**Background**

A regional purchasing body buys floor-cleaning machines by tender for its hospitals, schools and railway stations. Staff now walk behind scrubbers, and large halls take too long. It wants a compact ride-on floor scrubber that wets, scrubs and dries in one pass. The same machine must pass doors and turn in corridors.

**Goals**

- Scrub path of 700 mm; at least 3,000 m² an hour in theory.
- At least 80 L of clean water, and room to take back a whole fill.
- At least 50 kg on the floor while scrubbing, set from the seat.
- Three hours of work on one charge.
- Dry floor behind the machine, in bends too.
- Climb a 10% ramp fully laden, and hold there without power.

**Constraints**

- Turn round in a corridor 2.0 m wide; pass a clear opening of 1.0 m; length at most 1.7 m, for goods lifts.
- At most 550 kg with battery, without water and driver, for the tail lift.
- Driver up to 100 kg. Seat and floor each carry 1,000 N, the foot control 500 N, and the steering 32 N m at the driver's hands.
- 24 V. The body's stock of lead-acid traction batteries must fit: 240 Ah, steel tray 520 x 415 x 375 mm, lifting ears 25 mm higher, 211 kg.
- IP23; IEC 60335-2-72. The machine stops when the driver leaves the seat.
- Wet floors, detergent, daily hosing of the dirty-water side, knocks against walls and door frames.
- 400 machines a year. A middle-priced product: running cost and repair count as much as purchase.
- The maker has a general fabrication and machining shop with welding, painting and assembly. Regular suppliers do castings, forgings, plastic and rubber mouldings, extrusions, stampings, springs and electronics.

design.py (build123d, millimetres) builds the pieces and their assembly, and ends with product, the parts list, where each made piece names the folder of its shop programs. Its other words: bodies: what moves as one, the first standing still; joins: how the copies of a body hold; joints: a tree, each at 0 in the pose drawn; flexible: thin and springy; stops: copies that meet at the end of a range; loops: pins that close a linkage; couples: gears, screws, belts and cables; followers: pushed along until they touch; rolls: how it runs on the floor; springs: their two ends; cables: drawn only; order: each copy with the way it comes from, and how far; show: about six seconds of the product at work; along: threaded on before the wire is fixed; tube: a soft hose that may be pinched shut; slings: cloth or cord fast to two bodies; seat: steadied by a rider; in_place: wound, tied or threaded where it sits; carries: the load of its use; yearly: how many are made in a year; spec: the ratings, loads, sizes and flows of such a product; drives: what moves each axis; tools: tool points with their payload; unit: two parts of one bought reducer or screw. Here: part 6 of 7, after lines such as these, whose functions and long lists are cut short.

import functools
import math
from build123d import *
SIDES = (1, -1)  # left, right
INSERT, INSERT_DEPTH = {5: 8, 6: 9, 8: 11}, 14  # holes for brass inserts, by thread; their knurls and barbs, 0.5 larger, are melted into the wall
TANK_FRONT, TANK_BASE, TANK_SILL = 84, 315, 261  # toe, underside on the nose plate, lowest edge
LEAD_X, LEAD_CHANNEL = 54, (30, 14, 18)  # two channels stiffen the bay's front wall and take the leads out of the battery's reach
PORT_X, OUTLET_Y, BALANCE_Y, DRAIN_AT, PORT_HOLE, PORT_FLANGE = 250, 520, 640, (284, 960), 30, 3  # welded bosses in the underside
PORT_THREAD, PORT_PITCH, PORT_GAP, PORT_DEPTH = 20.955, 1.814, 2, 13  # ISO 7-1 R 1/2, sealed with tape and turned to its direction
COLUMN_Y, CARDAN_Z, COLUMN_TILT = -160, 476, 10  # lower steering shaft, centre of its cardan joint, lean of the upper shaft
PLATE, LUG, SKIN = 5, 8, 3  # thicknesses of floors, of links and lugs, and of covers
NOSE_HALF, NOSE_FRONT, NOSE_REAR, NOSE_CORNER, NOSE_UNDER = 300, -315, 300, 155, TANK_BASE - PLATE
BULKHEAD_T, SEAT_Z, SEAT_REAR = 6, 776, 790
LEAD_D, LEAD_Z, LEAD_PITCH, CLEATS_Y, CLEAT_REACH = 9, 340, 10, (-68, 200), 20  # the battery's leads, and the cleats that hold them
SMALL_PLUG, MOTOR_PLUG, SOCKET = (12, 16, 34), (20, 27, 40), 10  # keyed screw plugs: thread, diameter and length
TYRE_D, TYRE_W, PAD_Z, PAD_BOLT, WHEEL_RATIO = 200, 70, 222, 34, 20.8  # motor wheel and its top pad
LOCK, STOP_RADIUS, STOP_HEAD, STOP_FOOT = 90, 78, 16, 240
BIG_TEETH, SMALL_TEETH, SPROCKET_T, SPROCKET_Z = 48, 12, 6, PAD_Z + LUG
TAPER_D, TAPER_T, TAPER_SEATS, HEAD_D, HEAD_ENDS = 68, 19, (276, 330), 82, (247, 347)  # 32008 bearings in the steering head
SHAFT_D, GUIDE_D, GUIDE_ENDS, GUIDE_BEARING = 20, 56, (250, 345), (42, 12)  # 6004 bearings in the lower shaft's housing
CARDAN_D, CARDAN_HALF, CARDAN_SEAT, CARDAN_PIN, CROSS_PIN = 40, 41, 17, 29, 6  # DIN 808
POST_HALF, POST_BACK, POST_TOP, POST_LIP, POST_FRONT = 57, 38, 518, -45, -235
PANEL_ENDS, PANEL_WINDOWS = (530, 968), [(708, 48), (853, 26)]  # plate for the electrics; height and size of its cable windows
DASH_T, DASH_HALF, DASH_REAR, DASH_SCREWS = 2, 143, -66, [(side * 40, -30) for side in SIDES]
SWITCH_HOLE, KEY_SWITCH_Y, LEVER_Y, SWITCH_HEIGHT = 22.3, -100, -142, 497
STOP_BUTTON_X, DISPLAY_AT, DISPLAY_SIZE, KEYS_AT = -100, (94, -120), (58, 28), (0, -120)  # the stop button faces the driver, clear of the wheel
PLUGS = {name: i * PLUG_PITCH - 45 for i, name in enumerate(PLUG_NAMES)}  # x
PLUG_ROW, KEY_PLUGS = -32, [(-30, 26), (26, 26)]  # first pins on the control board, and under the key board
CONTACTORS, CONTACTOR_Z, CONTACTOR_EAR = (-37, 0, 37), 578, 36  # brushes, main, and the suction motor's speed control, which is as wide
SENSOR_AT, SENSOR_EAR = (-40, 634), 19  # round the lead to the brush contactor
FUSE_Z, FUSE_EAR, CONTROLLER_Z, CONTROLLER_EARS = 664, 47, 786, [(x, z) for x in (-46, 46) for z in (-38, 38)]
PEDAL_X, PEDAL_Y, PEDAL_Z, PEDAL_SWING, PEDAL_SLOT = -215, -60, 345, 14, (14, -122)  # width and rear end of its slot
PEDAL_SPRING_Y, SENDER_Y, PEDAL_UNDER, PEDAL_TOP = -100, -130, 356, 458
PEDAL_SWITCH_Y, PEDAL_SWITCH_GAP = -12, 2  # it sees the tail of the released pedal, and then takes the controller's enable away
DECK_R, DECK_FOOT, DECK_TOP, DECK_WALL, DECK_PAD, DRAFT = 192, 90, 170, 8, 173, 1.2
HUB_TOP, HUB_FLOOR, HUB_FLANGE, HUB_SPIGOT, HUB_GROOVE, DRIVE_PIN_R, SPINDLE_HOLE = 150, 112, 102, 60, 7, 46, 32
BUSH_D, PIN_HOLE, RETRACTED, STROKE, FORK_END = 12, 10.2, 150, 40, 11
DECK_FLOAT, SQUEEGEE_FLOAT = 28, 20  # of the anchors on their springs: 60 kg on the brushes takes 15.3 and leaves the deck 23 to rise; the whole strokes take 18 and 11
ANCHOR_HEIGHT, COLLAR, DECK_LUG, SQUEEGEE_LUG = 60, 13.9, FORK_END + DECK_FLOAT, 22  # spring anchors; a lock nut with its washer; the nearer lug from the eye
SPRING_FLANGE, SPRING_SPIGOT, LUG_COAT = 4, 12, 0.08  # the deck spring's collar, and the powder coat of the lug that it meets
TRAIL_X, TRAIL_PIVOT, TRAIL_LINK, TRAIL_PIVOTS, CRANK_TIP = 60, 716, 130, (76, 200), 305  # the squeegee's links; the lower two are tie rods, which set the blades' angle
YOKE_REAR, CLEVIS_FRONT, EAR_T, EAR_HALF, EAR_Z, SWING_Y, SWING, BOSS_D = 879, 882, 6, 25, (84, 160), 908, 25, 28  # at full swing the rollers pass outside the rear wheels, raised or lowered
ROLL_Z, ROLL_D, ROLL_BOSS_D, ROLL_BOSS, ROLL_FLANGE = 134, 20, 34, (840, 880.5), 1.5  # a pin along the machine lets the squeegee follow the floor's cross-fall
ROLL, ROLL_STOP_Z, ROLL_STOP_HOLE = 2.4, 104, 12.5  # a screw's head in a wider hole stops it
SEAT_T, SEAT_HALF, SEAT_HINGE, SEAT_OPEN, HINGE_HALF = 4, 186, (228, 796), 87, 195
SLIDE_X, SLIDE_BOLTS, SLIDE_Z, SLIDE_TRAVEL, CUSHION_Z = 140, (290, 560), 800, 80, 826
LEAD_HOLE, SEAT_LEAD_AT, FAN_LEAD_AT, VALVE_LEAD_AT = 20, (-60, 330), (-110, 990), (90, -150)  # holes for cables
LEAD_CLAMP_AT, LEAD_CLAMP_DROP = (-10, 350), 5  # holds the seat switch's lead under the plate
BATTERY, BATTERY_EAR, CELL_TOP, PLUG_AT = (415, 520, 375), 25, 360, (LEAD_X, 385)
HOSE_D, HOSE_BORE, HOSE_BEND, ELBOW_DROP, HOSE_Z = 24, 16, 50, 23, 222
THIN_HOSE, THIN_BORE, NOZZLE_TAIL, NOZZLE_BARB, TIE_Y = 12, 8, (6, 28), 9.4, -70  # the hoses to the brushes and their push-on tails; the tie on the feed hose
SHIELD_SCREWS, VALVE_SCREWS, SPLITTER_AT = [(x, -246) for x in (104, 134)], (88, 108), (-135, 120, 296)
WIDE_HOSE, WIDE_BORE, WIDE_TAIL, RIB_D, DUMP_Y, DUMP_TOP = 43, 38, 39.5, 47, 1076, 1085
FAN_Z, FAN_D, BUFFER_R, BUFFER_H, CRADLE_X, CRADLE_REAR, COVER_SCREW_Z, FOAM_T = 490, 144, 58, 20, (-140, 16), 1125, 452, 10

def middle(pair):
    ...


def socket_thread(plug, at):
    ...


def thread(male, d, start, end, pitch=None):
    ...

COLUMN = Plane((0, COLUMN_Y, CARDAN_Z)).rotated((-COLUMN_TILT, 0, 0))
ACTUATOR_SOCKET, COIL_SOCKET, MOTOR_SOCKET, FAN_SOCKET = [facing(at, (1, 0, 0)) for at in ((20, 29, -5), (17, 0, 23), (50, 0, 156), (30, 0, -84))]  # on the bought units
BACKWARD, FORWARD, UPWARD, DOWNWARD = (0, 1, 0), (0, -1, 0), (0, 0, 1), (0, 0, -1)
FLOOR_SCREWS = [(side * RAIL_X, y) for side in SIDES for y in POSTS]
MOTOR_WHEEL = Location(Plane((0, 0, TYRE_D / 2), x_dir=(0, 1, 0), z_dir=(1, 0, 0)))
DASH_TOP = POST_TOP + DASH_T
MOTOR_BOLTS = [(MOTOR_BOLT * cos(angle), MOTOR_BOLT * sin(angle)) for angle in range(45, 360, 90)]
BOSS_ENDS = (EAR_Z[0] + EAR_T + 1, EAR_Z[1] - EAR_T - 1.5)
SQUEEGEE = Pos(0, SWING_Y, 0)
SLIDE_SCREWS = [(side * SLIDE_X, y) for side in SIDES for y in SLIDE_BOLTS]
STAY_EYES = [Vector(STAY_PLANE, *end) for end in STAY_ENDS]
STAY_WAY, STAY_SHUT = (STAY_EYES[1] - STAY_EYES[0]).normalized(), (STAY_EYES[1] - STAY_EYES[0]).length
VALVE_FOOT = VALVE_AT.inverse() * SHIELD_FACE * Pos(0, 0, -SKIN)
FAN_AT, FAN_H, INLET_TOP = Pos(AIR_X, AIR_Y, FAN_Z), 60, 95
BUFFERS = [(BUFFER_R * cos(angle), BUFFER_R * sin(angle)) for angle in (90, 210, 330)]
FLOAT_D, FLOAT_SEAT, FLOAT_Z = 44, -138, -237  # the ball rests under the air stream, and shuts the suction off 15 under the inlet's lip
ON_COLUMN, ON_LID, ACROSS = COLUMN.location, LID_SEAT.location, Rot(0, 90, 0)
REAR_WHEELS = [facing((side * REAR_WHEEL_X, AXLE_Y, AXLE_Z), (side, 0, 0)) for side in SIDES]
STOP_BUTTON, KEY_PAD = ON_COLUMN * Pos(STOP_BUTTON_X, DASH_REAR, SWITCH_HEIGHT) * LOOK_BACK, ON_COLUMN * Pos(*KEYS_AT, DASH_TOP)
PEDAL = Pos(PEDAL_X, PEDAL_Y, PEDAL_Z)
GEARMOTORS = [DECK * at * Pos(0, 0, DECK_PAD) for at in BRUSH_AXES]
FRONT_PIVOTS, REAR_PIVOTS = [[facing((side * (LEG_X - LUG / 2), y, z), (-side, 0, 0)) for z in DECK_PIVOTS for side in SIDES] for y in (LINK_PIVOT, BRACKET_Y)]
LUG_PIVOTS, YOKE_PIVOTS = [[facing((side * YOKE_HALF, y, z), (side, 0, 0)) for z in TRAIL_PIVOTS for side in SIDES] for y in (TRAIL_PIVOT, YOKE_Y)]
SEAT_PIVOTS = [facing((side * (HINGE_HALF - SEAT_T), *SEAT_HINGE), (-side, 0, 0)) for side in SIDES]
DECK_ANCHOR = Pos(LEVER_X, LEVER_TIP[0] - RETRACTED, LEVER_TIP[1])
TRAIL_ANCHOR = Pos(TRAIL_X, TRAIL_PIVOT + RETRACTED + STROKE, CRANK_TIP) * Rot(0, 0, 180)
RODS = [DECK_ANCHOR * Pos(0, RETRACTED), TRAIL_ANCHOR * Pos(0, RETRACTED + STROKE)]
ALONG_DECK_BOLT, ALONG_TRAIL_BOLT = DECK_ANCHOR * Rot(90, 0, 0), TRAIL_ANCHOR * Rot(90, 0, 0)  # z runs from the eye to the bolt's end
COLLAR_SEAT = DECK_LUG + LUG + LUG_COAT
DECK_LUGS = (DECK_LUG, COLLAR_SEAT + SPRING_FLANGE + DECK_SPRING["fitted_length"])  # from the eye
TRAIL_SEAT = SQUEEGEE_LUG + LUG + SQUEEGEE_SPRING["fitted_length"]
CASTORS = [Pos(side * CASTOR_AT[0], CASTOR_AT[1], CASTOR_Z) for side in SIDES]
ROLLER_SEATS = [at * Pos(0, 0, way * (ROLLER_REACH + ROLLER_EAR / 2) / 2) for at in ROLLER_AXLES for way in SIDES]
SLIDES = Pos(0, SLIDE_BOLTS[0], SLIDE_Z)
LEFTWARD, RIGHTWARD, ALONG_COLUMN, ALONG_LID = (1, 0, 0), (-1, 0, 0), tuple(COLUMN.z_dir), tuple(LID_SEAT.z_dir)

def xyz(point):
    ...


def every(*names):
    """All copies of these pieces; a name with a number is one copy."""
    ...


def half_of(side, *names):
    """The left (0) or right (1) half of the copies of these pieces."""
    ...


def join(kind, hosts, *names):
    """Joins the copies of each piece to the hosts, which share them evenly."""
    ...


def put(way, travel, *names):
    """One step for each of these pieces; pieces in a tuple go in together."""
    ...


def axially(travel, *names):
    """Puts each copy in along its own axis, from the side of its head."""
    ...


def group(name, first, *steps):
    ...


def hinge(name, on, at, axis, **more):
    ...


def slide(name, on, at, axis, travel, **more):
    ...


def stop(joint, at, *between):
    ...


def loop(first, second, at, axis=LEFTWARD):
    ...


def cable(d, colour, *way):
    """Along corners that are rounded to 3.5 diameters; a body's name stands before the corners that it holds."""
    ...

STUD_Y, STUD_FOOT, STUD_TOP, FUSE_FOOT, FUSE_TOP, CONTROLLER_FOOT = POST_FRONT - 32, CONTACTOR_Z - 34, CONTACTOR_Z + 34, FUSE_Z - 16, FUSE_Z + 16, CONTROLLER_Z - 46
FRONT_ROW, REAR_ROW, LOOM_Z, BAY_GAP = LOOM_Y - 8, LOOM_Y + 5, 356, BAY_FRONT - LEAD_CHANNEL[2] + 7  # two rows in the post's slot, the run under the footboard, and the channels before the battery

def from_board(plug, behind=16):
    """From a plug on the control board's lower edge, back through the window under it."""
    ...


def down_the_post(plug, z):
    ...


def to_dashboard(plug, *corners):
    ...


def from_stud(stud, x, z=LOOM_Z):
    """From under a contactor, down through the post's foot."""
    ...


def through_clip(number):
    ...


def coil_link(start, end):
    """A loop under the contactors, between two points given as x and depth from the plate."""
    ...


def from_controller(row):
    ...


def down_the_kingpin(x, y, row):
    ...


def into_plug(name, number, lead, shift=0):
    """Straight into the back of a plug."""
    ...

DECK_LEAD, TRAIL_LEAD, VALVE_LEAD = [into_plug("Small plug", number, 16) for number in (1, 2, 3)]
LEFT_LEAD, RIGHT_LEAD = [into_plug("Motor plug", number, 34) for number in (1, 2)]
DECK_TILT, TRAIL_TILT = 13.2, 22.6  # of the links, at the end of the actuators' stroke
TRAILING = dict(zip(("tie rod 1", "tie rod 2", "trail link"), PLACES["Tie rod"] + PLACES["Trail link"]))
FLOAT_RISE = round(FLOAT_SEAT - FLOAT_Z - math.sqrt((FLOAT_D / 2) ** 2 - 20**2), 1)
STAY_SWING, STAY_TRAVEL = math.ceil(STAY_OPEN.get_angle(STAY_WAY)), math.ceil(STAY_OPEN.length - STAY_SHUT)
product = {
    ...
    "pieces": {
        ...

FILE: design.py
        "Sender body": {"bought": "spring-return linear potentiometer 5 k, stroke 20, M12 x 1", "material": "plastic", "finish": "black plastic", "grams": 30, "threads": [thread(True, 12, (0, 0, 0), (0, 0, 20), 1)]},
        "Sender plunger": {"bought": "spring-return linear potentiometer 5 k, stroke 20, M12 x 1", "material": "stainless steel", "finish": "stainless steel", "grams": 6},
        "Pedal switch": {"bought": "inductive proximity switch M12 x 1, flush, 24 V, PNP, normally closed, 4 mm", "material": "brass", "finish": "nickel", "grams": 30, "threads": [thread(True, 12, (0, 0, 0), (0, 0, PLATE), 1)]},
        "Deck": {"folder": "deck", "material": "aluminium A356", "finish": "#5d6873 paint"},
        "Deck bracket": {"folder": "deck_bracket", "material": "mild steel S235", "finish": "#7c8894 paint"},
        "Bracket screw": {"bought": "ISO4762 M8x20", "finish": "zinc steel"},
        "Brush gearbox": {"bought": "DC motor 24 V 350 W with worm gearbox 15:1, 160 rpm, shaft 20", "material": "cast aluminium", "finish": "#d8d6d0 paint", "grams": 2100, "threads": [thread(False, 8, (x, y, 0), (x, y, 18)) for x, y in MOTOR_BOLTS]},
        "Brush motor": {"bought": "DC motor 24 V 350 W with worm gearbox 15:1, 160 rpm, shaft 20", "material": "steel and copper", "finish": "#c9c5b8 paint", "grams": 4700, "threads": [socket_thread(MOTOR_PLUG, MOTOR_SOCKET)]},
        "Brush spindle": {"bought": "DC motor 24 V 350 W with worm gearbox 15:1, 160 rpm, shaft 20", "material": "steel", "finish": "steel", "grams": 800, "threads": [thread(False, 8, (0, 0, HUB_FLOOR + 0.5 - DECK_PAD), (0, 0, HUB_FLOOR + 22.5 - DECK_PAD))]},
        "Gearmotor screw": {"bought": "ISO4762 M8x25", "finish": "stainless steel"},
        "Hub key": {"bought": "parallel key DIN6885 A 6 x 6 x 28, steel C45", "material": "steel C45", "finish": "steel", "grams": 7.5},
        "Brush hub": {"folder": "brush_hub", "material": "aluminium 6061-T6", "finish": "aluminium"},
        "Drive pin": {"bought": "grooved pin ISO 8740 10 x 20, stainless", "material": "stainless steel", "finish": "stainless steel", "grams": 12},
        "Hub washer": {"bought": "large or penny washer M8, 30 x 1.5, stainless A2", "material": "stainless steel", "finish": "stainless steel", "grams": 8},
        "Hub screw": {"bought": "ISO4762 M8x20", "finish": "stainless steel"},
        "Brush back": {"bought": "disc brush 355, polypropylene bristle 0.6, snap-on", "material": "PP", "finish": "dark grey plastic", "grams": 1300},
        "Bristles": {"bought": "disc brush 355, polypropylene bristle 0.6, snap-on", "material": "PP bristle", "finish": "white plastic", "grams": 600, "flexible": True},
        "Nozzle": {"bought": "push-on hose tail M12 for 8 mm hose", "material": "brass", "finish": "brass", "grams": 22, "threads": [thread(True, 12, (0, 0, 0), (0, 0, -14))]},
        "Splash band": {"folder": "splash_band", "material": "rubber", "finish": "#e4e2dc rubber"},
        "Band strap": {"folder": "band_strap", "material": "stainless steel 304", "finish": "#e4e2dc paint"},
        "Strap screw": {"bought": "ISO7380 M5x12", "finish": "stainless steel"},
        "Band latch": {"bought": "toggle latch with hook, stainless", "material": "stainless steel", "finish": "stainless steel", "grams": 70},
        "Latch screw": {"bought": "ISO7380 M5x10", "finish": "stainless steel"},
        "Apron": {"folder": "apron", "material": "rubber", "finish": "black rubber"},
        "Apron bar": {"folder": "apron_bar", "material": "mild steel S235", "finish": "black paint"},
        "Apron screw": {"bought": "ISO7380 M5x16", "finish": "stainless steel"},
        "Lower link": {"folder": "lower_link", "material": "structural steel S355", "finish": "zinc steel"},
        "Upper link": {"folder": "upper_link", "material": "structural steel S355", "finish": "zinc steel"},
        "Lift tube": {"folder": "lift_tube", "material": "mild steel S235", "finish": "zinc steel"},
        "Lift lever": {"folder": "lift_lever", "material": "mild steel S235", "finish": "zinc steel"},
        "Link bush": {"bought": "flanged plain bush 10 x 12 x 7, flange 18, plastic", "material": "filled pa6 with solid lubricant", "finish": "dark grey plastic", "grams": 0.6},
        "Leg pivot": {"bought": "shoulder screw 10 x 10, M8, ISO 7379, 12.9, with locking patch", "material": "alloy steel", "finish": "zinc steel", "grams": 20, "threads": [thread(True, 8, (0, 0, 0), (0, 0, -13))]},
        "Deck pivot": {"bought": "shoulder screw 10 x 10, M8, ISO 7379, 12.9, with locking patch", "material": "alloy steel", "finish": "zinc steel", "grams": 20, "threads": [thread(True, 8, (0, 0, 0), (0, 0, -13))]},
        "Leg nut": {"bought": "ISO4035 M8", "finish": "zinc steel"},
        "Deck nut": {"bought": "ISO4035 M8", "finish": "zinc steel"},
        "Actuator case": {"bought": "electric linear actuator 24 V, 1000 N, 6 mm/s, stroke 40, self-locking, with end switches, IP65", "material": "aluminium", "finish": "aluminium", "grams": 800, "threads": [socket_thread(SMALL_PLUG, ACTUATOR_SOCKET)]},
        "Actuator rod": {"bought": "electric linear actuator 24 V, 1000 N, 6 mm/s, stroke 40, self-locking, with end switches, IP65", "material": "stainless steel", "finish": "stainless steel", "grams": 200},
        "Deck eye bolt": {"bought": "swing bolt DIN 444 LB M10 x 130, 8.8, with a locking patch DIN 267-28", "material": "steel", "finish": "zinc steel", "grams": 85, "threads": [thread(True, 10, (0, -14, 0), (0, -130, 0))]},
        "Trail eye bolt": {"bought": "swing bolt DIN 444 LB M10 x 130, 8.8", "material": "steel", "finish": "zinc steel", "grams": 85, "threads": [thread(True, 10, (0, -14, 0), (0, -130, 0))]},
        "Spring collar": {"folder": "spring_collar", "material": "structural steel S355", "finish": "zinc steel"},
        "Collar nut": {"bought": "ISO7040 M10", "finish": "zinc steel"},
        "Spring washer": {"bought": "large or penny washer ISO7093 M10, 30 x 2.5, zinc steel", "material": "mild steel", "finish": "zinc steel", "grams": 12},
        "Stop nut": {"bought": "ISO7040 M10", "finish": "zinc steel"},
        "Deck spring": {"folder": "deck_spring", "material": "spring steel", "finish": "zinc steel"},
        "Squeegee spring": {"folder": "squeegee_spring", "material": "spring steel", "finish": "zinc steel"},
        "Clevis pin": {"bought": "clevis pin 10 x 29 with groove for an E-clip", "material": "steel", "finish": "zinc steel", "grams": 22},
        "E-clip": {"bought": "DIN6799 8"},
        "Trail link": {"folder": "trail_link", "material": "mild steel S235", "finish": "zinc steel"},
        "Tie rod": {"bought": "turnbuckle M10 with lock nuts and flat eyes 12 x 8, 122 to 138 long", "material": "steel", "finish": "zinc steel", "grams": 150},
        "Trail crank": {"folder": "trail_crank", "material": "mild steel S235", "finish": "zinc steel"},
        "Trail bush": {"bought": "flanged plain bush 10 x 12 x 7, flange 18, plastic", "material": "filled pa6 with solid lubricant", "finish": "dark grey plastic", "grams": 0.6},
        "Lug pivot": {"bought": "shoulder screw 10 x 10, M8, ISO 7379, 12.9, with locking patch", "material": "alloy steel", "finish": "zinc steel", "grams": 20, "threads": [thread(True, 8, (0, 0, 0), (0, 0, -13))]},
        "Yoke pivot": {"bought": "shoulder screw 10 x 10, M8, ISO 7379, 12.9, with locking patch", "material": "alloy steel", "finish": "zinc steel", "grams": 20, "threads": [thread(True, 8, (0, 0, 0), (0, 0, -13))]},
        "Yoke": {"folder": "yoke", "material": "mild steel S235", "finish": "zinc steel"},
        "Roll boss": {"folder": "roll_boss", "material": "structural steel S355", "finish": "zinc steel"},
        "Roll bush": {"bought": "flanged plain bush 20 x 23 x 16.5, flange 30, plastic", "material": "filled pa6 with solid lubricant", "finish": "dark grey plastic", "grams": 3},
        "Roll pin": {"folder": "roll_pin", "material": "structural steel S355", "finish": "zinc steel"},
        "Roll washer": {"bought": "support washer DIN 988 S 20 x 28 x 2", "material": "spring steel", "finish": "zinc steel", "grams": 4.7},
        "Roll circlip": {"bought": "shaft circlip DIN 471 20 x 1.2, groove 19 x 1.3", "material": "spring steel", "finish": "blackened steel", "grams": 1.3},
        "Roll stop": {"bought": "ISO4762 M6x6", "finish": "zinc steel"},
        "Swing clevis": {"folder": "swing_clevis", "material": "mild steel S235", "finish": "zinc steel"},
        "Swing pin": {"bought": "shoulder screw 12 x 70, M10, ISO 7379, 12.9", "material": "alloy steel", "finish": "zinc steel", "grams": 85, "threads": [thread(True, 10, (0, 0, 0), (0, 0, -16))]},
        "Swing nut": {"bought": "ISO4035 M10", "finish": "zinc steel"},
        "Swing arm": {"folder": "swing_arm", "material": "structural steel S355", "finish": "black paint"},
        "Swing boss": {"folder": "swing_boss", "material": "structural steel S355", "finish": "black paint"},
        "Swing bush": {"bought": "flanged plain bush 12 x 14 x 12, flange 20, plastic", "material": "filled pa6 with solid lubricant", "finish": "dark grey plastic", "grams": 1},
        "Castor fork": {"bought": "fixed castor 50 x 20, polyurethane, stem M10", "material": "stainless steel", "finish": "stainless steel", "grams": 90, "threads": [thread(True, 10, (0, 0, 34), (0, 0, 72))]},
        "Castor wheel": {"bought": "fixed castor 50 x 20, polyurethane, stem M10", "material": "polyurethane", "finish": "#9a9995 plastic", "grams": 45},
        "Castor nut": {"bought": "ISO4035 M10", "finish": "zinc steel"},
        "Squeegee body": {"folder": "squeegee_body", "material": "aluminium A356", "finish": "black paint"},
        "Star knob": {"bought": "star knob 40, M8x25 stud, DIN 6336", "material": "plastic and steel", "finish": "black plastic", "grams": 35, "threads": [thread(True, 8, (0, 0, 0), (0, 0, -25))]},
        "Rear blade": {"folder": "rear_blade", "material": "rubber NR", "finish": "#c4a27a rubber"},
        "Blade band": {"folder": "blade_band", "material": "stainless steel 304", "finish": "stainless steel"},
        "Blade latch": {"bought": "toggle latch with hook, stainless, to weld on", "material": "stainless steel 304", "finish": "stainless steel", "grams": 40},
        "Band screw": {"bought": "ISO7380 M5x12", "finish": "stainless steel"},
        "Front blade": {"folder": "front_blade", "material": "rubber NR", "finish": "#c4a27a rubber"},
        "Front band": {"folder": "front_band", "material": "stainless steel 304", "finish": "stainless steel"},
        "Blade screw": {"bought": "ISO7380 M5x12", "finish": "stainless steel"},
        "Roller": {"folder": "roller", "material": "PP", "finish": "#9a9995 plastic"},
        "Roller sleeve": {"bought": "spacer sleeve 10.2 x 14 x 33, stainless", "material": "stainless steel", "finish": "stainless steel", "grams": 19},
        "Roller washer": {"bought": "ISO7089 M10", "finish": "stainless steel"},
        "Roller bolt": {"bought": "ISO4017 M10x100", "finish": "stainless steel"},
        "Roller nut": {"bought": "ISO7040 M10", "finish": "zinc steel"},
        "Solution tank": {"folder": "solution_tank", "material": "HDPE", "finish": "#b9b7b0 plastic"},
        "Tank spacer": {"bought": "spacer tube 8.4 x 14 x 116, zinc steel", "material": "steel", "finish": "zinc steel", "grams": 90},
        "Tank washer": {"bought": "large or penny washer M8, 28 x 1.5, zinc steel", "material": "mild steel", "finish": "zinc steel", "grams": 7},
        "Tank bolt": {"bought": "ISO4762 M8x130", "finish": "zinc steel"},
        "Hinge insert": {"bought": "knurled and barbed closed-end brass heat-set insert M8 x 14 for polyethylene", "material": "brass", "finish": "brass", "grams": 8, "threads": [thread(False, 8, (0, 0, 0), (0, 0, 1.5 - INSERT_DEPTH))]},
        "Fill cap": {"bought": "tank cap 122 with bar grip, snap-in, vented", "material": "PP", "finish": "#2a2a2a plastic", "grams": 130},
        "Port boss": {"bought": "spin-weld boss Rp 1/2", "material": "HDPE", "finish": "#b9b7b0 plastic", "grams": 7, "threads": [thread(False, PORT_THREAD, (0, 0, PORT_FLANGE), (0, 0, -PORT_DEPTH), PORT_PITCH)]},
        "Tank tap": {"bought": "angle tap R 1/2 with 16 mm hose tail", "material": "brass", "finish": "nickel", "grams": 140, "threads": [thread(True, PORT_THREAD, (0, 0, 0), (0, 0, -PORT_GAP - PORT_DEPTH), PORT_PITCH)]},
        "Tank elbow": {"bought": "elbow R 1/2 with 16 mm hose tail", "material": "PP", "finish": "grey plastic", "grams": 22, "threads": [thread(True, PORT_THREAD, (0, 0, 0), (0, 0, -PORT_GAP - PORT_DEPTH), PORT_PITCH)]},
        "Feed hose": {"bought": "braided water hose 16 x 24, 800 long", "grams": 240, "material": "rubber EPDM", "finish": "#8794a8 rubber", "tube": HOSE_D},
        "Delivery hose": {"bought": "braided water hose 16 x 24, 480 long", "grams": 150, "material": "rubber EPDM", "finish": "#8794a8 rubber", "tube": HOSE_D},
        "Balance hose": {"bought": "braided water hose 16 x 24, 470 long", "grams": 150, "material": "rubber EPDM", "finish": "#8794a8 rubber", "tube": HOSE_D},
        "Hose clip": {"bought": "worm-drive hose clip 16 to 27, stainless", "material": "stainless steel", "finish": "stainless steel", "grams": 9},
        "Cable tie": {"bought": "cable tie 4.8 x 120", "material": "PA6", "finish": "black plastic", "grams": 0.7, "flexible": True},
        "Left brush hose": {"bought": "braided push-on water hose 8 x 12, 575 long", "grams": 45, "material": "rubber EPDM", "finish": "#8794a8 rubber", "tube": THIN_HOSE},
        "Right brush hose": {"bought": "braided push-on water hose 8 x 12, 460 long", "grams": 37, "material": "rubber EPDM", "finish": "#8794a8 rubber", "tube": THIN_HOSE},
        "Small hose clip": {"bought": "worm-drive hose clip 8 to 16, stainless", "material": "stainless steel", "finish": "stainless steel", "grams": 7},
        "Valve shield": {"folder": "valve_shield", "material": "stainless steel 304", "finish": "stainless steel"},
        "Shield screw": {"bought": "ISO7380 M5x8", "finish": "stainless steel"},
        "Valve body": {"bought": "direct-acting solenoid valve 24 V 8 W, normally shut, with strainer, 16 mm hose tails", "material": "PA6-GF30", "finish": "#8a8c92 plastic", "grams": 220, "threads": [thread(False, 5, (VALVE_FOOT * Pos(x, 0)).position, (VALVE_FOOT * Pos(x, 0, -12)).position) for x in VALVE_SCREWS]},
        "Valve coil": {"bought": "direct-acting solenoid valve 24 V 8 W, normally shut, with strainer, 16 mm hose tails", "material": "copper and plastic", "finish": "black plastic", "grams": 130, "threads": [socket_thread(SMALL_PLUG, COIL_SOCKET)]},
        "Strainer bowl": {"bought": "direct-acting solenoid valve 24 V 8 W, normally shut, with strainer, 16 mm hose tails", "material": "PC", "finish": "#5f7f45 plastic", "grams": 20},
        "Valve screw": {"bought": "ISO7380 M5x12", "finish": "stainless steel"},
        "Splitter": {"bought": "hose manifold, one 16 mm and two 8 mm tails", "material": "PP", "finish": "grey plastic", "grams": 35},
        "Splitter screw": {"bought": "ISO7380 M5x30", "finish": "stainless steel"},
        "Recovery tank": {"folder": "recovery_tank", "material": "HDPE", "finish": "#27377f plastic"},
        "Stay insert": {"bought": "knurled and barbed closed-end brass heat-set insert M8 x 14 for polyethylene", "material": "brass", "finish": "brass", "grams": 8, "threads": [thread(False, 8, (0, 0, 0), (0, 0, 1.5 - INSERT_DEPTH))]},
        "Stay screw": {"bought": "ISO7380 M8x16", "finish": "zinc steel"},
        "Cradle insert": {"bought": "knurled and barbed closed-end brass heat-set insert M6 x 14 for polyethylene", "material": "brass", "finish": "brass", "grams": 6, "threads": [thread(False, 6, (0, 0, 0), (0, 0, 1.5 - INSERT_DEPTH))]},
        "Small insert": {"bought": "knurled and barbed closed-end brass heat-set insert M5 x 14 for polyethylene", "material": "brass", "finish": "brass", "grams": 5, "threads": [thread(False, 5, (0, 0, 0), (0, 0, 1.5 - INSERT_DEPTH))]},
        "Lid": {"folder": "lid", "material": "PP", "finish": "#b9b7b0 plastic"},
        "Lid gasket": {"folder": "lid_gasket", "material": "foam", "finish": "black foam"},
        "Lid clamp": {"folder": "lid_clamp", "material": "stainless steel 304", "finish": "black paint"},
        "Long spacer": {"bought": "spacer sleeve 5.3 x 10 x 32, aluminium", "grams": 4.9, "material": "aluminium", "finish": "black anodised aluminium"},
        "Short spacer": {"bought": "spacer sleeve 5.3 x 10 x 7, aluminium", "grams": 1.1, "material": "aluminium", "finish": "black anodised aluminium"},
        "Long clamp screw": {"bought": "knurled thumb screw M5 x 45, head 16, stainless", "material": "stainless steel", "finish": "blackened steel", "grams": 14, "threads": [thread(True, 5, (0, 0, 0), (0, 0, -45))]},
        "Short clamp screw": {"bought": "knurled thumb screw M5 x 20, head 16, stainless", "material": "stainless steel", "finish": "blackened steel", "grams": 10, "threads": [thread(True, 5, (0, 0, 0), (0, 0, -20))]},
        "Float cage": {"bought": "float shut-off, tube and cage with 44 mm ball", "material": "PP", "finish": "white plastic", "grams": 136},
        "Float filter": {"bought": "filter sleeve 52 x 125, stainless mesh 0.5", "material": "stainless steel", "finish": "stainless steel", "grams": 26},
        "Float ball": {"bought": "float shut-off, tube and cage with 44 mm ball", "material": "PP", "finish": "white plastic", "grams": 8},
        "Hose cuff": {"bought": "swivel elbow cuff for 38 mm suction hose", "material": "PVC", "finish": "#b9b7b0 plastic", "grams": 60},
        "Air hose": {"bought": "wire-reinforced suction hose 38, 840 long", "material": "PVC", "finish": "#77746f plastic", "grams": 330, "flexible": True, "tube": WIDE_HOSE},
        "Suction motor": {"bought": "two-stage tangential bypass suction motor 24 V 580 W, 160 mbar, with thermal cut-out", "material": "steel and aluminium", "finish": "zinc steel", "grams": 1850, "threads": [*[thread(False, 6, (x, y, 0), (x, y, 12)) for x, y in BUFFERS], socket_thread(MOTOR_PLUG, FAN_SOCKET)]},
        "Suction rotor": {"bought": "two-stage tangential bypass suction motor 24 V 580 W, 160 mbar, with thermal cut-out", "material": "steel and copper", "finish": "copper", "grams": 850},
        "Exhaust duct": {"bought": "rubber elbow hose for a 40 spigot, legs 42 and 160", "material": "rubber EPDM", "finish": "black rubber", "grams": 90},
        "Rubber buffer": {"bought": "rubber buffer mount 20 x 20 M6, stud 10 mm and tapped hole", "material": "rubber and steel", "finish": "black rubber", "grams": 20, "threads": [thread(True, 6, (0, 0, BUFFER_H), (0, 0, BUFFER_H + 10)), thread(False, 6, (0, 0, 0), (0, 0, 8))]},
        "Buffer screw": {"bought": "ISO7380 M6x10", "finish": "zinc steel"},
        "Motor cradle": {"folder": "motor_cradle", "material": "mild steel S235", "finish": "black paint"},
        "Cover nut": {"bought": "hexagon weld nut DIN 929 M5", "material": "mild steel", "finish": "black paint", "grams": 2, "threads": [thread(False, 5, (0, 0, 0), (0, 0, 4))]},
        "Cradle screw": {"bought": "ISO7380 M6x12", "finish": "zinc steel"},
        "Motor cover": {"folder": "motor_cover", "material": "stainless steel 304", "finish": "black paint"},
        "Cover foam": {"folder": "cover_foam", "material": "foam", "finish": "dark grey foam"},
        "Cover screw": {"bought": "ISO7380 M5x10", "finish": "stainless steel"},
        "Inlet boss": {"bought": "spin-weld socket 38", "material": "HDPE", "finish": "black plastic", "grams": 12},
        "Inlet elbow": {"bought": "push-in elbow 38 with O-ring and baffle", "material": "PP", "finish": "black plastic", "grams": 45},
        "Suction hose": {"bought": "wire-reinforced EPDM suction hose 38 with a cuff, 1220 long", "material": "rubber EPDM", "finish": "#3a3a3a rubber", "grams": 520, "tube": WIDE_HOSE},
        "Dump spigot": {"bought": "spin-weld hose tail 38", "material": "HDPE", "finish": "black plastic", "grams": 20},
        "Dump hose": {"bought": "drain hose 38, 760 long", "material": "rubber EPDM", "finish": "black rubber", "grams": 300, "flexible": True, "tube": WIDE_HOSE},
        "Wide hose clip": {"bought": "worm-drive hose clip 32 to 50, stainless", "material": "stainless steel", "finish": "stainless steel", "grams": 14},
        "Dump plug": {"bought": "expanding hose plug 38", "material": "PP", "finish": "black plastic", "grams": 40},
        "Dump clip": {"bought": "pipe clip 43, snap-in", "material": "PA6", "finish": "black plastic", "grams": 7},
        "Hook": {"bought": "wall hook 60", "material": "PA6", "finish": "black plastic", "grams": 8},
        "Hook screw": {"bought": "ISO7380 M5x12", "finish": "stainless steel"},
        "Battery tray": {"bought": "lead-acid traction battery 24 V 240 Ah in a steel tray, with plug and 150 A fuse", "material": "steel", "finish": "dark grey paint", "grams": 27000},
        "Battery cells": {"bought": "lead-acid traction battery 24 V 240 Ah in a steel tray, with plug and 150 A fuse", "material": "lead and acid in PP", "finish": "#3a3a3a plastic", "grams": 183600},
        "Battery plug": {"bought": "lead-acid traction battery 24 V 240 Ah in a steel tray, with plug and 150 A fuse", "material": "PC", "finish": "red plastic", "grams": 400},
        "Hinge bracket": {"folder": "hinge_bracket", "material": "mild steel S235", "finish": "black paint"},
        "Cable bush": {"bought": "push-in cable bush 20, bore 15", "material": "PA6", "finish": "black plastic", "grams": 1.2},
        "Cable clip": {"bought": "nylon P-clip 8 mm, M5", "material": "PA6", "finish": "black plastic", "grams": 1.3},
        "Lead cleat": {"bought": "twin cable cleat 2 x 9 mm, standing off 25, M5", "material": "PA6", "finish": "black plastic", "grams": 9},
        "Lead clamp": {"bought": "self-adhesive cable clamp 4 mm, base 20 x 20", "material": "PA6", "finish": "black plastic", "grams": 1},
        "Small plug": {"bought": "circular plug M12 x 1, 4 poles, keyed, 4 A, IP67", "material": "PA6", "finish": "black plastic", "grams": 14, "threads": [thread(False, SMALL_PLUG[0], (0, 0, 1), (0, 0, SOCKET), 1)]},
        "Motor plug": {"bought": "circular power plug M20 x 1, 2 poles, keyed, 35 A, IP67", "material": "PA6", "finish": "black plastic", "grams": 32, "threads": [thread(False, MOTOR_PLUG[0], (0, 0, 1), (0, 0, SOCKET), 1)]},
        "Loom trim": {"bought": "edge protection channel for 16 mm, cut to length", "material": "rubber EPDM", "finish": "black rubber", "grams": 16},
        "Clip screw": {"bought": "ISO7380 M5x8", "finish": "zinc steel"},
        "Hinge screw": {"bought": "ISO7380 M8x16", "finish": "stainless steel"},
        "Seat plate": {"folder": "seat_plate", "material": "mild steel S235", "finish": "black paint"},
        "Back plate": {"folder": "back_plate", "material": "mild steel S235", "finish": "black paint"},
        "Seat bush": {"bought": "flanged plain bush 10 x 12 x 7, flange 18, plastic", "material": "filled pa6 with solid lubricant", "finish": "dark grey plastic", "grams": 0.6},
        "Seat pivot": {"bought": "shoulder screw 10 x 10, M8, ISO 7379, 12.9, with locking patch", "material": "alloy steel", "finish": "zinc steel", "grams": 20, "threads": [thread(True, 8, (0, 0, 0), (0, 0, -13))]},
        "Seat nut": {"bought": "ISO7040 M8", "finish": "zinc steel"},
        "Bracket stud": {"folder": "bracket_stud", "material": "structural steel S355", "finish": "black paint"},
        "Seat stud": {"folder": "seat_stud", "material": "structural steel S355", "finish": "black paint"},
        "Stay rod": {"bought": "gas spring with eyes 6/15, stroke 100, length 265, 300 N", "material": "steel C35", "finish": "chrome", "grams": 36},
        "Stay tube": {"bought": "gas spring with eyes 6/15, stroke 100, length 265, 300 N", "material": "mild steel S235", "finish": "black paint", "grams": 70},
        "Stay clip": {"bought": "DIN6799 5"},
        "Seat": {"bought": "low-profile vinyl seat with slides and seat switch, 130 kg", "material": "vinyl over polyurethane", "finish": "#262626 plastic", "grams": 4700},

        "Seat pan": {"bought": "low-profile vinyl seat with slides and seat switch, 130 kg", "material": "steel", "finish": "black paint", "grams": 2600},
        "Slide rails": {"bought": "low-profile vinyl seat with slides and seat switch, 130 kg", "material": "steel", "finish": "black paint", "grams": 1100, "threads": [thread(False, 8, (x, y - SLIDE_BOLTS[0], 0), (x, y - SLIDE_BOLTS[0], 15)) for x, y in SLIDE_SCREWS]},
        "Slide lever": {"bought": "low-profile vinyl seat with slides and seat switch, 130 kg", "material": "PA6", "finish": "#a03a28 plastic", "grams": 40},
        "Seat spacer": {"bought": "spacer sleeve 8.4 x 18 x 20, zinc steel", "material": "steel", "finish": "zinc steel", "grams": 31},
        "Slide screw": {"bought": "ISO7380 M8x35", "finish": "zinc steel"},
    },
    "bodies": {
        "chassis": every("Nose plate"),
        "steering": every("Kingpin", "Kingpin liner", "Wheel plate", "Steering sprocket", "Wheel screw", "Stop screw", "Stop screw nut", "Taper cone", "Lock nut", "Motor frame", "Motor magnets", "Motor brake"),
        "front wheel": every("Front tyre", "Motor cone", "Motor gears", "Motor bearing"),
        "armature": every("Motor armature"),
        "lower shaft": every("Lower shaft", "Shaft bearing inner ring", "Shaft spacer", "Shaft circlip", "Small sprocket", "Sprocket pin", "Lower fork", "Cardan pin-1"),
        "cardan cross": every("Cardan cross"),
        "hand wheel": every("Upper shaft", "Upper fork", "Cardan pin-2", "Wheel key", "Hand wheel", "Hand wheel screw"),
        "left wheel": half_of(0, "Rear tyre", "Rear hub", "Wheel bearing outer ring"),
        "right wheel": half_of(1, "Rear tyre", "Rear hub", "Wheel bearing outer ring"),
        "lift frame": every("Lift tube", "Lower link", "Lift lever", "Link bush-1", "Link bush-2", "Link bush-5", "Link bush-6"),
        "left upper link": every("Upper link-1", "Link bush-3", "Link bush-7"),
        "right upper link": every("Upper link-2", "Link bush-4", "Link bush-8"),
        "deck": every("Deck", "Deck bracket", "Bracket screw", "Deck pivot", "Deck nut", "Brush gearbox", "Brush motor", "Gearmotor screw", "Nozzle", "Splash band", "Band strap", "Strap screw", "Band latch",
                      "Latch screw", "Apron", "Apron bar", "Apron screw", "Motor plug-1", "Motor plug-2"),
        **{name: half_of(side, "Brush spindle", "Hub key", "Brush hub", "Drive pin", "Hub washer", "Hub screw", "Brush back", "Bristles") for side, name in enumerate(("left brush", "right brush"))},
        "deck anchor": every("Deck eye bolt", "Spring collar"),
        "deck actuator case": every("Actuator case-1", "Clevis pin-1", "E-clip-1", "Small plug-1"),
        "deck lift": every("Actuator rod-1", "Clevis pin-2", "E-clip-2"),
        "squeegee anchor": every("Trail eye bolt", "Collar nut", "Spring washer", "Stop nut"),
        "squeegee actuator case": every("Actuator case-2", "Clevis pin-3", "E-clip-3", "Small plug-2"),
        "squeegee lift": every("Actuator rod-2", "Clevis pin-4", "E-clip-4"),
        "trail crank": every("Trail crank", "Trail bush-3", "Trail bush-7"),
        "trail link": every("Trail link", "Trail bush-4", "Trail bush-8"),
        **{f"tie rod {i}": every(f"Tie rod-{i}", f"Trail bush-{i}", f"Trail bush-{i + 4}") for i in (1, 2)},
        "yoke": every("Yoke", "Yoke pivot", "Roll boss", "Roll bush"),
        "squeegee roll": every("Swing clevis", "Swing pin", "Swing nut", "Roll pin", "Roll washer", "Roll circlip", "Roll stop"),
        "squeegee": every("Squeegee body", "Swing arm", "Swing boss", "Swing bush", "Castor fork", "Castor nut", "Star knob", "Rear blade", "Blade band", "Blade latch", "Band screw", "Front blade", "Front band",
                          "Blade screw", "Roller sleeve", "Roller washer", "Roller bolt", "Roller nut"),
        **{copy.lower().replace("-", " "): [copy] for copy in every("Roller", "Castor wheel")},
        "pedal": every("Pedal arm", "Pedal pad", "Pedal bush"),
        "sender": every("Sender plunger"),
        "seat plate": every("Seat plate", "Back plate", "Seat bush", "Seat spacer", "Slide rails", "Slide screw", "Cable bush-4", "Lead clamp", "Seat stud", "Stay clip-2"),
        "stay rod": every("Stay rod"),
        "stay tube": every("Stay tube"),
        "seat": every("Seat", "Seat pan", "Slide lever"),
        "float": every("Float ball"),
        "suction fan": every("Suction rotor"),
    },
    # Screws without a lock nut or a locking patch are set with threadlocker
    # Bought bushes, spring pins, standoffs, hoses and cuffs are drawn as they sit, without the oversize or the barbs that they are sold with
    "joins": [
        *join("weld", "Nose plate", "Steering head", "Shaft housing", "Stop lug", "Rail", "Cross beam", "Bridge", "Leg", "Skirt", "Anchor lug-1", "Anchor lug-2"),
        *join("weld", "Steering head", "Stop lug", "Cross beam"),
        *[pair for rail in every("Rail") for pair in join("weld", rail, "Cross beam")],
        *join("weld", "Rail", "Floor post", "Cheek"),
        *join("weld", "Cheek", "Tank ledge"),
        *join("weld", "Floor post", "Floor nut"),
        *join("weld", "Skirt", "Clamp nut"),
        *join("weld", "Post side", "Cowl nut"),
        *join("weld", "Motor cradle", "Cover nut"),
        *join("weld", "Hinge bracket", "Bracket stud"),
        *join("weld", "Rail-2", "Pedal boss"),
        *join("weld", "Cross plate", "Cheek", "Trail lug"),
        *join("weld", "Axle tube", "Cheek", "Stub axle"),
        *join("weld", "Battery plate", "Rail", "Battery stop", "Bulkhead rib", "Anchor lug-3", "Anchor lug-4"),
        *join("weld", "Wheel plate", "Kingpin"),
        *join("weld", "Post back", "Post side"),
        *join("weld", "Electrics plate", "Post side"),
        *join("weld", "Pedal arm", "Pedal pad"),
        *join("weld", "Lift tube", "Lower link", "Lift lever"),
        *join("weld", "Yoke", "Roll boss"),
        *join("weld", "Swing clevis", "Roll pin"),
        *join("weld", "Swing arm", "Swing boss"),
        *join("weld", "Blade band-2", "Blade latch"),
        *join("weld", "Seat plate", "Back plate", "Seat stud"),
        *join("weld", "Solution tank", "Port boss"),
        *join("weld", "Recovery tank", "Inlet boss", "Dump spigot"),
        *join("press", "Rear hub", "Wheel bearing outer ring"),
        *join("press", "Steering head", "Taper cup", "Kingpin seal"),
        *join("press", "Shaft housing", "Shaft bearing outer ring"),
        *join("press", "Lower shaft", "Sprocket pin", "Cardan pin-1"),
        *join("press", "Upper shaft", "Cardan pin-2"),
        *join("press", "Post back", "Column bush"),
        *join("press", "Kingpin", "Kingpin liner"),
        *join("press", "Electrics plate", "Control standoff"),
        *join("press", "Dashboard", "Key standoff"),
        *join("press", "Pedal arm", "Pedal bush"),
        *join("press", "Brush hub", "Drive pin"),
        *join("press", "Lower link, Upper link, Lower link, Upper link", "Link bush"),
        *join("press", "Tie rod, Trail crank, Trail link, Tie rod, Trail crank, Trail link", "Trail bush"),
        *join("press", "Roll boss", "Roll bush"),
        *join("press", "Swing boss", "Swing bush"),
        *join("press", "Seat plate", "Seat bush"),
        *join("press", "Seat pan", "Slide lever"),
        *join("press", "Nose plate, Nose plate, Battery plate, Seat plate", "Cable bush"),
        *join("press", "Cowl", "Lip insert"),  # all brass inserts are pressed in hot
        *join("press", "Solution tank", "Hinge insert"),
        *join("press", "Recovery tank", "Stay insert", "Cradle insert", "Small insert"),
        *join("press", "Lid", "Float cage", "Hose cuff"),
        *join("press", "Air hose", "Hose cuff", "Suction motor"),
        *join("press", "Balance hose", "Tank elbow"),
        *join("press", "Feed hose", "Tank tap-1", "Valve body"),
        *join("press", "Delivery hose", "Valve body", "Splitter"),
        *join("press", "Dump hose", "Dump spigot", "Dump plug"),
        *join("press", "Inlet elbow", "Inlet boss", "Suction hose"),
        *join("press", "Splitter", "Left brush hose", "Right brush hose"),
        *join("press", "Float cage", "Float filter"),
        *join("press", "Suction motor", "Exhaust duct"),
        *join("glue", "Dashboard", "Display", "Key film"),
        *join("glue", "Skirt", "Bumper"),
        *join("glue", "Bulkhead", "Seat pad"),
        *join("glue", "Seat plate", "Lead clamp"),
        *join("glue", "Seat pan", "Seat"),
        *join("glue", "Motor cover", "Cover foam"),
        *join("snap", "Brush hub", "Brush back"),
        *join("snap", "Solution tank", "Fill cap"),
        *join("snap", "Cross beam", "Edge trim"),  # a cut length, drawn as a closed ring
        *join("snap", "Post back", "Loom trim"),
        *join("snap", "Lower shaft", "Shaft circlip"),
        *join("snap", "Roll pin", "Roll circlip"),
        *join("clamp", "Feed hose, Delivery hose, Balance hose", "Hose clip"),
        *join("clamp", "Dump hose", "Dump clip"),
        *join("clamp", "Dump hose, Air hose, Suction hose", "Wide hose clip"),
        *join("clamp", "Left brush hose, Right brush hose", "Small hose clip"),
        *join("tie", "Feed hose", "Cable tie"),
        *join("rests", "Battery plate", "Battery tray"),
    ],
    "joints": [
        hinge("steering", "chassis", (0, 0, TAPER_SEATS[0]), UPWARD, range=[-LOCK, LOCK]),
        hinge("front wheel", "steering", MOTOR_WHEEL, LEFTWARD),
        hinge("armature", "steering", MOTOR_WHEEL, LEFTWARD),
        hinge("lower shaft", "chassis", (0, COLUMN_Y, middle(GUIDE_ENDS)), UPWARD, range=[-LOCK * BIG_TEETH / SMALL_TEETH, LOCK * BIG_TEETH / SMALL_TEETH], holds_by="hand"),
        hinge("cardan cross", "lower shaft", ON_COLUMN, LEFTWARD, range=[-1, 2 * COLUMN_TILT + 1]),
        hinge("hand wheel", "chassis", ON_COLUMN * Pos(0, 0, POST_TOP), ALONG_COLUMN, holds_by="hand"),  # one turn each way, as the lower shaft
        hinge("left wheel", "chassis", REAR_WHEELS[0], LEFTWARD),
        hinge("right wheel", "chassis", REAR_WHEELS[1], LEFTWARD),
        hinge("lift frame", "chassis", FRONT_PIVOTS[0], LEFTWARD, range=[-DECK_TILT, 0]),
        hinge("deck", "lift frame", REAR_PIVOTS[0], LEFTWARD, range=[0, DECK_TILT]),
        hinge("left upper link", "chassis", FRONT_PIVOTS[2], LEFTWARD, range=[-DECK_TILT, 0]),
        hinge("right upper link", "chassis", FRONT_PIVOTS[3], LEFTWARD, range=[-DECK_TILT, 0]),
        hinge("left brush", "deck", GEARMOTORS[0], UPWARD),
        hinge("right brush", "deck", GEARMOTORS[1], UPWARD),
        slide("deck anchor", "chassis", DECK_ANCHOR, FORWARD, [0, DECK_FLOAT]),
        hinge("deck actuator case", "deck anchor", DECK_ANCHOR, LEFTWARD, range=[-2, 2]),
        slide("deck lift", "deck actuator case", RODS[0], BACKWARD, [0, STROKE]),
        hinge("trail crank", "chassis", LUG_PIVOTS[2], LEFTWARD, range=[-TRAIL_TILT, 0]),
        *[hinge(name, "chassis", at, LEFTWARD, range=[-TRAIL_TILT, 0]) for name, at in TRAILING.items()],
        hinge("yoke", "trail crank", YOKE_PIVOTS[2], LEFTWARD, range=[0, TRAIL_TILT]),
        slide("squeegee anchor", "chassis", TRAIL_ANCHOR, FORWARD, [0, SQUEEGEE_FLOAT]),
        hinge("squeegee actuator case", "squeegee anchor", TRAIL_ANCHOR, LEFTWARD, range=[-4, 4]),
        slide("squeegee lift", "squeegee actuator case", RODS[1], BACKWARD, [0, STROKE]),
        hinge("squeegee roll", "yoke", (0, middle(ROLL_BOSS), ROLL_Z), BACKWARD, range=[-ROLL, ROLL], holds_by="load"),
        hinge("squeegee", "squeegee roll", SQUEEGEE * Pos(0, 0, middle(BOSS_ENDS)), UPWARD, range=[-SWING, SWING], holds_by="load"),
        *[hinge(f"roller {i + 1}", "squeegee", at, UPWARD) for i, at in enumerate(ROLLER_SEATS)],
        *[hinge(f"castor wheel {i + 1}", "squeegee", at, LEFTWARD) for i, at in enumerate(CASTORS)],
        hinge("pedal", "chassis", PEDAL, LEFTWARD, range=[0, PEDAL_SWING]),
        slide("sender", "chassis", (PEDAL_X, SENDER_Y, TANK_BASE), UPWARD, [-20, 0]),
        hinge("seat plate", "chassis", SEAT_PIVOTS[0], LEFTWARD, range=[0, SEAT_OPEN], holds_by="hand"),
        hinge("stay rod", "chassis", STAY_EYES[0], LEFTWARD, range=[0, STAY_SWING]),
        slide("stay tube", "stay rod", STAY_EYES[1], STAY_WAY, [0, STAY_TRAVEL]),
        slide("seat", "seat plate", SLIDES, FORWARD, [0, SLIDE_TRAVEL], holds_by=["Seat pan-1", "Slide rails-1"]),  # by the catches inside the bought slides
        slide("float", "chassis", ON_LID * Pos(0, 0, FLOAT_Z), ALONG_LID, [0, FLOAT_RISE], holds_by="load"),
        hinge("suction fan", "chassis", FAN_AT, UPWARD),
    ],
    "stops": [
        stop("steering", LOCK, "Stop screw-1", "Stop lug-2"),
        stop("steering", -LOCK, "Stop screw-1", "Stop lug-1"),
        stop("deck anchor", 0, "Spring collar-1", "Anchor lug-1"),
        stop("deck anchor", DECK_FLOAT, "Actuator case-1", "Anchor lug-1"),
        stop("squeegee anchor", 0, "Collar nut-1", "Anchor lug-4"),
        stop("squeegee anchor", SQUEEGEE_FLOAT, "Stop nut-1", "Anchor lug-4"),
        *[stop("squeegee", side * SWING, "Swing arm-1", "Swing clevis-1") for side in SIDES],
        *[stop("squeegee roll", side * ROLL, "Roll stop-1", "Yoke-1") for side in SIDES],
        *[stop("pedal", at, "Pedal arm-1", "Nose plate-1") for at in (0, PEDAL_SWING)],
        stop("seat plate", 0, "Seat plate-1", "Seat pad-1"),
        stop("seat plate", SEAT_OPEN, "Seat plate-1", "Hinge bracket-1"),
        *[stop("seat", at, "Seat pan-1", "Slide rails-1") for at in (0, SLIDE_TRAVEL)],
        stop("float", 0, "Float ball-1", "Float cage-1"),
        stop("float", FLOAT_RISE, "Float ball-1", "Float cage-1"),
    ],
    "loops": [
        loop("cardan cross", "hand wheel", ON_COLUMN * Pos(0, CARDAN_D / 2 - 4), COLUMN.y_dir),
        loop("left upper link", "deck", REAR_PIVOTS[2]),
        loop("right upper link", "deck", REAR_PIVOTS[3]),
        loop("deck lift", "lift frame", RODS[0]),
        *[loop(name, "yoke", at * Pos(0, TRAIL_LINK)) for name, at in TRAILING.items()],
        loop("squeegee lift", "trail crank", RODS[1]),
        loop("stay tube", "seat plate", STAY_EYES[1]),
    ],
    "couples": [
        {"follows": "steering", "drive": "lower shaft", "between": ["Steering sprocket-1", "Small sprocket-1"], "belt": "Chain-1"},
        {"follows": "armature", "drive": "front wheel", "ratio": WHEEL_RATIO, "between": ["Motor armature-1", "Motor gears-1"], "unit": True},
    ],
    "followers": [
        {"joint": "sender", "between": ["Sender plunger-1", "Pedal arm-1"], "toward": 1},
        {"joint": "deck anchor", "between": ["Spring collar-1", "Anchor lug-1"], "toward": -1},
        {"joint": "squeegee anchor", "between": ["Collar nut-1", "Anchor lug-4"], "toward": -1},
    ],
    "springs": [
        {"copy": "Pedal spring-1", "from": ["chassis", [PEDAL_X, PEDAL_SPRING_Y, TANK_BASE]], "to": ["pedal", [PEDAL_X, PEDAL_SPRING_Y, PEDAL_UNDER]]},
        {"copy": "Deck spring-1", "from": ["deck anchor", xyz(ALONG_DECK_BOLT * Pos(0, 0, COLLAR_SEAT + SPRING_FLANGE))], "to": ["chassis", xyz(ALONG_DECK_BOLT * Pos(0, 0, DECK_LUGS[1]))]},
        {"copy": "Squeegee spring-1", "from": ["chassis", xyz(ALONG_TRAIL_BOLT * Pos(0, 0, SQUEEGEE_LUG + LUG))], "to": ["squeegee anchor", xyz(ALONG_TRAIL_BOLT * Pos(0, 0, TRAIL_SEAT))]},
    ],
    # Three hoses are fast at both ends, and flex between the chassis and what it lowers.
    "slings": [["Left brush hose-1", "chassis", "deck"], ["Right brush hose-1", "chassis", "deck"], ["Suction hose-1", "chassis", "squeegee"]],
    "rolls": {"along": list(FORWARD), "wheels": [["front wheel", "Front tyre-1"], ["left wheel", "Rear tyre-1"], ["right wheel", "Rear tyre-2"]], "driven_by": "front wheel"},
    "drives": [
        {"joint": "front wheel", "by": ["Motor magnets-1", "Motor armature-1"], "rated": 38, "peak": 150, "speed": 798, "brake": True},
        {"joint": "left brush", "by": ["Brush gearbox-1", "Brush spindle-1"], "rated": 16, "peak": 40, "speed": 960},
        {"joint": "right brush", "by": ["Brush gearbox-2", "Brush spindle-2"], "rated": 16, "peak": 40, "speed": 960},
        {"joint": "deck lift", "by": ["Actuator case-1", "Actuator rod-1"], "rated": 1000, "peak": 1000, "speed": 6, "brake": True},  # both actuators hold by a self-locking screw
        {"joint": "squeegee lift", "by": ["Actuator case-2", "Actuator rod-2"], "rated": 1000, "peak": 1000, "speed": 6, "brake": True},
        {"joint": "suction fan", "by": ["Suction motor-1", "Suction rotor-1"], "rated": 0.22, "peak": 0.9, "speed": 102000},
    ],
    "tools": [{"on": "Seat-1", "at": [0, 420, 880], "payload_kg": 100}],
    "carries": [{"on": ["Seat-1"], "newtons": 1000}, {"on": ["Footboard-1"], "newtons": 1000}],
    # Supply: the battery gives 24 V and 80 A (160 A peak) through its plug and 150 A fuse to the two-pole main contactor and the fuse box.
    #   50 A slow fuse: traction controller (110 A peak), which feeds the motor wheel by two 10 mm2 cores, and switches the minus of its spring brake.
    #   50 A fuse: brush contactor, and a twin 4 mm2 cable to each gearmotor (19 A each).
    #   30 A fuse: speed control, and two 4 mm2 cores to the suction motor (24 A, set for 18 A).
    #   10 A fuse: control board, whose four relays reverse the two actuators (2.5 A each) and whose transistors switch the valve, the contactors' coils, the speed control's input and the buzzer on it (horn and reversing).
    #   5 V, 0.2 A from the control board's regulator: its processor, the key board, the display, the pedal's sender and the current sensor.
    # Inputs of the control board: pedal sender (between end resistors, with a pull-down, so that a broken wire reads out of range), pedal switch, direction lever, seat switch,
    #   steering switch (slows the machine in bends), keys, battery voltage, and the brushes' current, by which it sets their pressure.
    # Stop circuit, from the battery's side of the main contactor: 3 A fuse, key switch and stop button in series feed that contactor's coil, the controller's key input and the plus of the brake's coil.
    #   When it opens, all drives lose power and the brake closes, even while the wheel generates.
    # Enable of the traction controller, past the processor: from the stop circuit through the seat switch and the pedal switch; without it the controller brakes to a halt.
    "cables": [
        *[cable(LEAD_D, colour, *from_stud(stud, x - 18, LEAD_Z), (x, -110, LEAD_Z), (x, BAY_GAP, LEAD_Z), (x, BAY_GAP, 748), (x, PLUG_AT[1] - 42, 748))
          for colour, stud, x in (("red", 10, LEAD_X + LEAD_PITCH / 2), ("black", -10, LEAD_X - LEAD_PITCH / 2))],
        *[cable(9, colour, (x, STUD_Y, STUD_TOP), (x, STUD_Y, FUSE_FOOT)) for colour, x in (("red", 10), ("black", -10))],
        *[cable(5, colour, (side * stud, STUD_Y, STUD_TOP), (side * x, STUD_Y, FUSE_FOOT)) for side in SIDES for colour, stud, x in (("red", 47, 36), ("black", 27, 24))],
        *[cable(7, colour, (x, STUD_Y, FUSE_TOP), (x, STUD_Y, CONTROLLER_FOOT)) for colour, x in (("red", 6), ("black", -6))],
        cable(7, "red", *from_controller(20), *down_the_kingpin(4.5, -2, 20)),
        cable(7, "black", *from_controller(-20), *down_the_kingpin(-4.5, -2, -20)),
        cable(4, "grey", *down_the_post("brake", 520), (14, FRONT_ROW, 460), (14, FRONT_ROW, LOOM_Z + 8), *down_the_kingpin(0, 5.5, 14)),
        cable(8, "black", *from_stud(-27, -30), (-95, -90, LOOM_Z), (-95, 90, LOOM_Z), *through_clip(0), "deck", (-95, 400, LEFT_LEAD[0].Z), (-95, LEFT_LEAD[0].Y, LEFT_LEAD[0].Z), *LEFT_LEAD),
        cable(8, "black", *from_stud(-47, -40, 345), (-75, -90, 339), (-75, 110, 337), *through_clip(1), "deck", (110, 315, RIGHT_LEAD[0].Z), (110, RIGHT_LEAD[0].Y, RIGHT_LEAD[0].Z), *RIGHT_LEAD),
        *[cable(5, colour, *from_stud(stud, x, 378), (x - 4, -140, 378), (lead, -70, 378), (lead, 70, 356), (lead, FAN_LEAD_AT[1], 350), (lead, FAN_LEAD_AT[1], end[0].Z), (end[0].X, FAN_LEAD_AT[1], end[0].Z), *end)
          for colour, stud, x, lead, end in (("red", 47, -12, FAN_LEAD_AT[0] + 3, into_plug("Motor plug", 3, 20, -3)), ("black", 27, -18, FAN_LEAD_AT[0] - 3, into_plug("Motor plug", 3, 20, 3)))],
        cable(4, "red", *from_board("supply"), (PLUGS["supply"], POST_FRONT + 16, PANEL_WINDOWS[0][0]), (36, POST_FRONT - 21, PANEL_WINDOWS[0][0]), (36, POST_FRONT - 21, FUSE_TOP)),
        cable(4, "grey", *from_board("coils"), (PLUGS["coils"], POST_FRONT + 16, PANEL_WINDOWS[0][0]), (-46, POST_FRONT - 16, PANEL_WINDOWS[0][0]), (-46, POST_FRONT - 16, CONTACTOR_Z + 28)),
        cable(2, "grey", *from_board("coils"), (PLUGS["coils"], POST_FRONT + 16, PANEL_WINDOWS[0][0]), (-48, POST_FRONT - 24, PANEL_WINDOWS[0][0]), (-48, POST_FRONT - 24, SENSOR_AT[1] + 5)),
        *[coil_link(*ends) for ends in (((-37, 14), (-4, 14)), ((4, 14), (37, 14)), ((-10, 9), (-10, 27)))],
        cable(3, "red", (10, STUD_Y - 3, STUD_FOOT + 2), (10, STUD_Y - 26, STUD_FOOT + 2), (0, STUD_Y - 26, FUSE_FOOT - 16), (0, STUD_Y, FUSE_FOOT - 16), (0, STUD_Y, FUSE_FOOT)),
        cable(5, "grey", from_board("controller")[0], (PLUGS["controller"], POST_FRONT - 13, CONTROLLER_Z + 46)),
        *[cable(3, "black", *[Vector(corner) + (shift, 0, 0) for corner in down_the_post("pedal", z)], (-60, -100, z), (x, -100, z), (x, VALVE_LEAD_AT[1], z), (x, VALVE_LEAD_AT[1], end[0][2]), *end)
          for shift, x, z, end in ((-1.6, -VALVE_LEAD_AT[0] - 2, 384, [(PEDAL_X + 10, SENDER_Y, 280)]),
                                   (1.6, -VALVE_LEAD_AT[0] + 2, 380, [(PEDAL_X, PEDAL_SWITCH_Y, NOSE_UNDER - 56), (PEDAL_X, PEDAL_SWITCH_Y, NOSE_UNDER - 40)]))],
        cable(4, "black", *down_the_post("seat", 368), (SEAT_LEAD_AT[0], -60, 362), (SEAT_LEAD_AT[0], BAY_GAP, 350), (SEAT_LEAD_AT[0], BAY_GAP, 758), (LEAD_CLAMP_AT[0], 290, 758),
              "seat plate", *[(LEAD_CLAMP_AT[0], LEAD_CLAMP_AT[1] + along, SEAT_Z - LEAD_CLAMP_DROP) for along in (-25, 50)], (SEAT_LEAD_AT[0], 400, 762), (*SEAT_LEAD_AT, 762), (*SEAT_LEAD_AT, 802), "seat", (SEAT_LEAD_AT[0], 480, 802), (SEAT_LEAD_AT[0], 480, CUSHION_Z)),
        cable(4, "black", *down_the_post("steering", 352), (-50, -60, 352), (-50, STOP_RADIUS, 352), (0, STOP_RADIUS, 352), (0, STOP_RADIUS, TANK_BASE + 8)),
        cable(4, "black", *down_the_post("valve", 366), (PLUGS["valve"], -100, 366), (VALVE_LEAD_AT[0], -100, 366), (*VALVE_LEAD_AT, 366), (*VALVE_LEAD_AT, VALVE_LEAD[0].Z),
              (VALVE_LEAD[0].X, VALVE_LEAD_AT[1], VALVE_LEAD[0].Z), *VALVE_LEAD),
        cable(4, "black", *down_the_post("squeegee", 354), (110, 0, 358), (110, 835, 348), (TRAIL_LEAD[0].X, 835, 348), "squeegee actuator case", (TRAIL_LEAD[0].X, 835, TRAIL_LEAD[0].Z), *TRAIL_LEAD),
        cable(4, "black", *down_the_post("deck", 378), (PLUGS["deck"], -70, 378), (132, -70, 378), (132, -150, 396), (250, -150, 396), "deck actuator case", (DECK_LEAD[0].X, -150, 390), *DECK_LEAD),
        cable(4, "grey", *to_dashboard("keys", *[(KEY_PLUGS[0][0] + 7, KEYS_AT[1] + KEY_PLUGS[0][1], z) for z in (470, DASH_TOP - 14)])),
        cable(4, "black", *to_dashboard("stop", (-30, DASH_REAR - 62, 488), (STOP_BUTTON_X, DASH_REAR - 62, SWITCH_HEIGHT), (STOP_BUTTON_X, DASH_REAR - 38, SWITCH_HEIGHT))),
        cable(4, "black", *to_dashboard("key", (20, KEY_SWITCH_Y, 490), (DASH_HALF - 38, KEY_SWITCH_Y, SWITCH_HEIGHT))),
        cable(4, "black", *to_dashboard("lever", (30, LEVER_Y, 490), (DASH_HALF - 38, LEVER_Y, SWITCH_HEIGHT))),
        cable(3, "grey", KEY_PAD * Pos(*KEY_PLUGS[1], -14), KEY_PAD * Pos(*KEY_PLUGS[1], -32), KEY_PAD * Pos(76, 0, -32), KEY_PAD * Pos(76, 0, -9)),
    ],
    "order": [
        {"put": ["Nose plate-1"]},
        *[step for i, copy in enumerate(every("Floor post"), 1) for step in group(f"floor post {i}", [copy], put(FORWARD, 45, f"Floor nut-{i}"))],
        *put(UPWARD, 120, "Steering head", "Shaft housing", "Bridge", "Anchor lug-1", "Anchor lug-2", "Rail", "Cross beam", *[f"@floor post {i + 1}" for i in range(len(FLOOR_SCREWS))]),
        *put(DOWNWARD, 100, "Stop lug", "Leg"),
        *put(RIGHTWARD, 40, "Pedal boss", "Cheek-2", "Tank ledge-2"),
        *put(LEFTWARD, 40, "Cheek-1", "Tank ledge-1"),
        *put(DOWNWARD, 240, "Cross plate"),
        *put(BACKWARD, 20, "Trail lug"),
        *put(LEFTWARD, 440, "Axle tube"),
        *axially(60, "Stub axle"),
        *put(UPWARD, 40, "Battery plate", "Battery stop"),
        *put(DOWNWARD, 80, "Bulkhead rib", "Anchor lug-3", "Anchor lug-4"),
        *group("skirt", ["Skirt"], axially(10, "Clamp nut")),
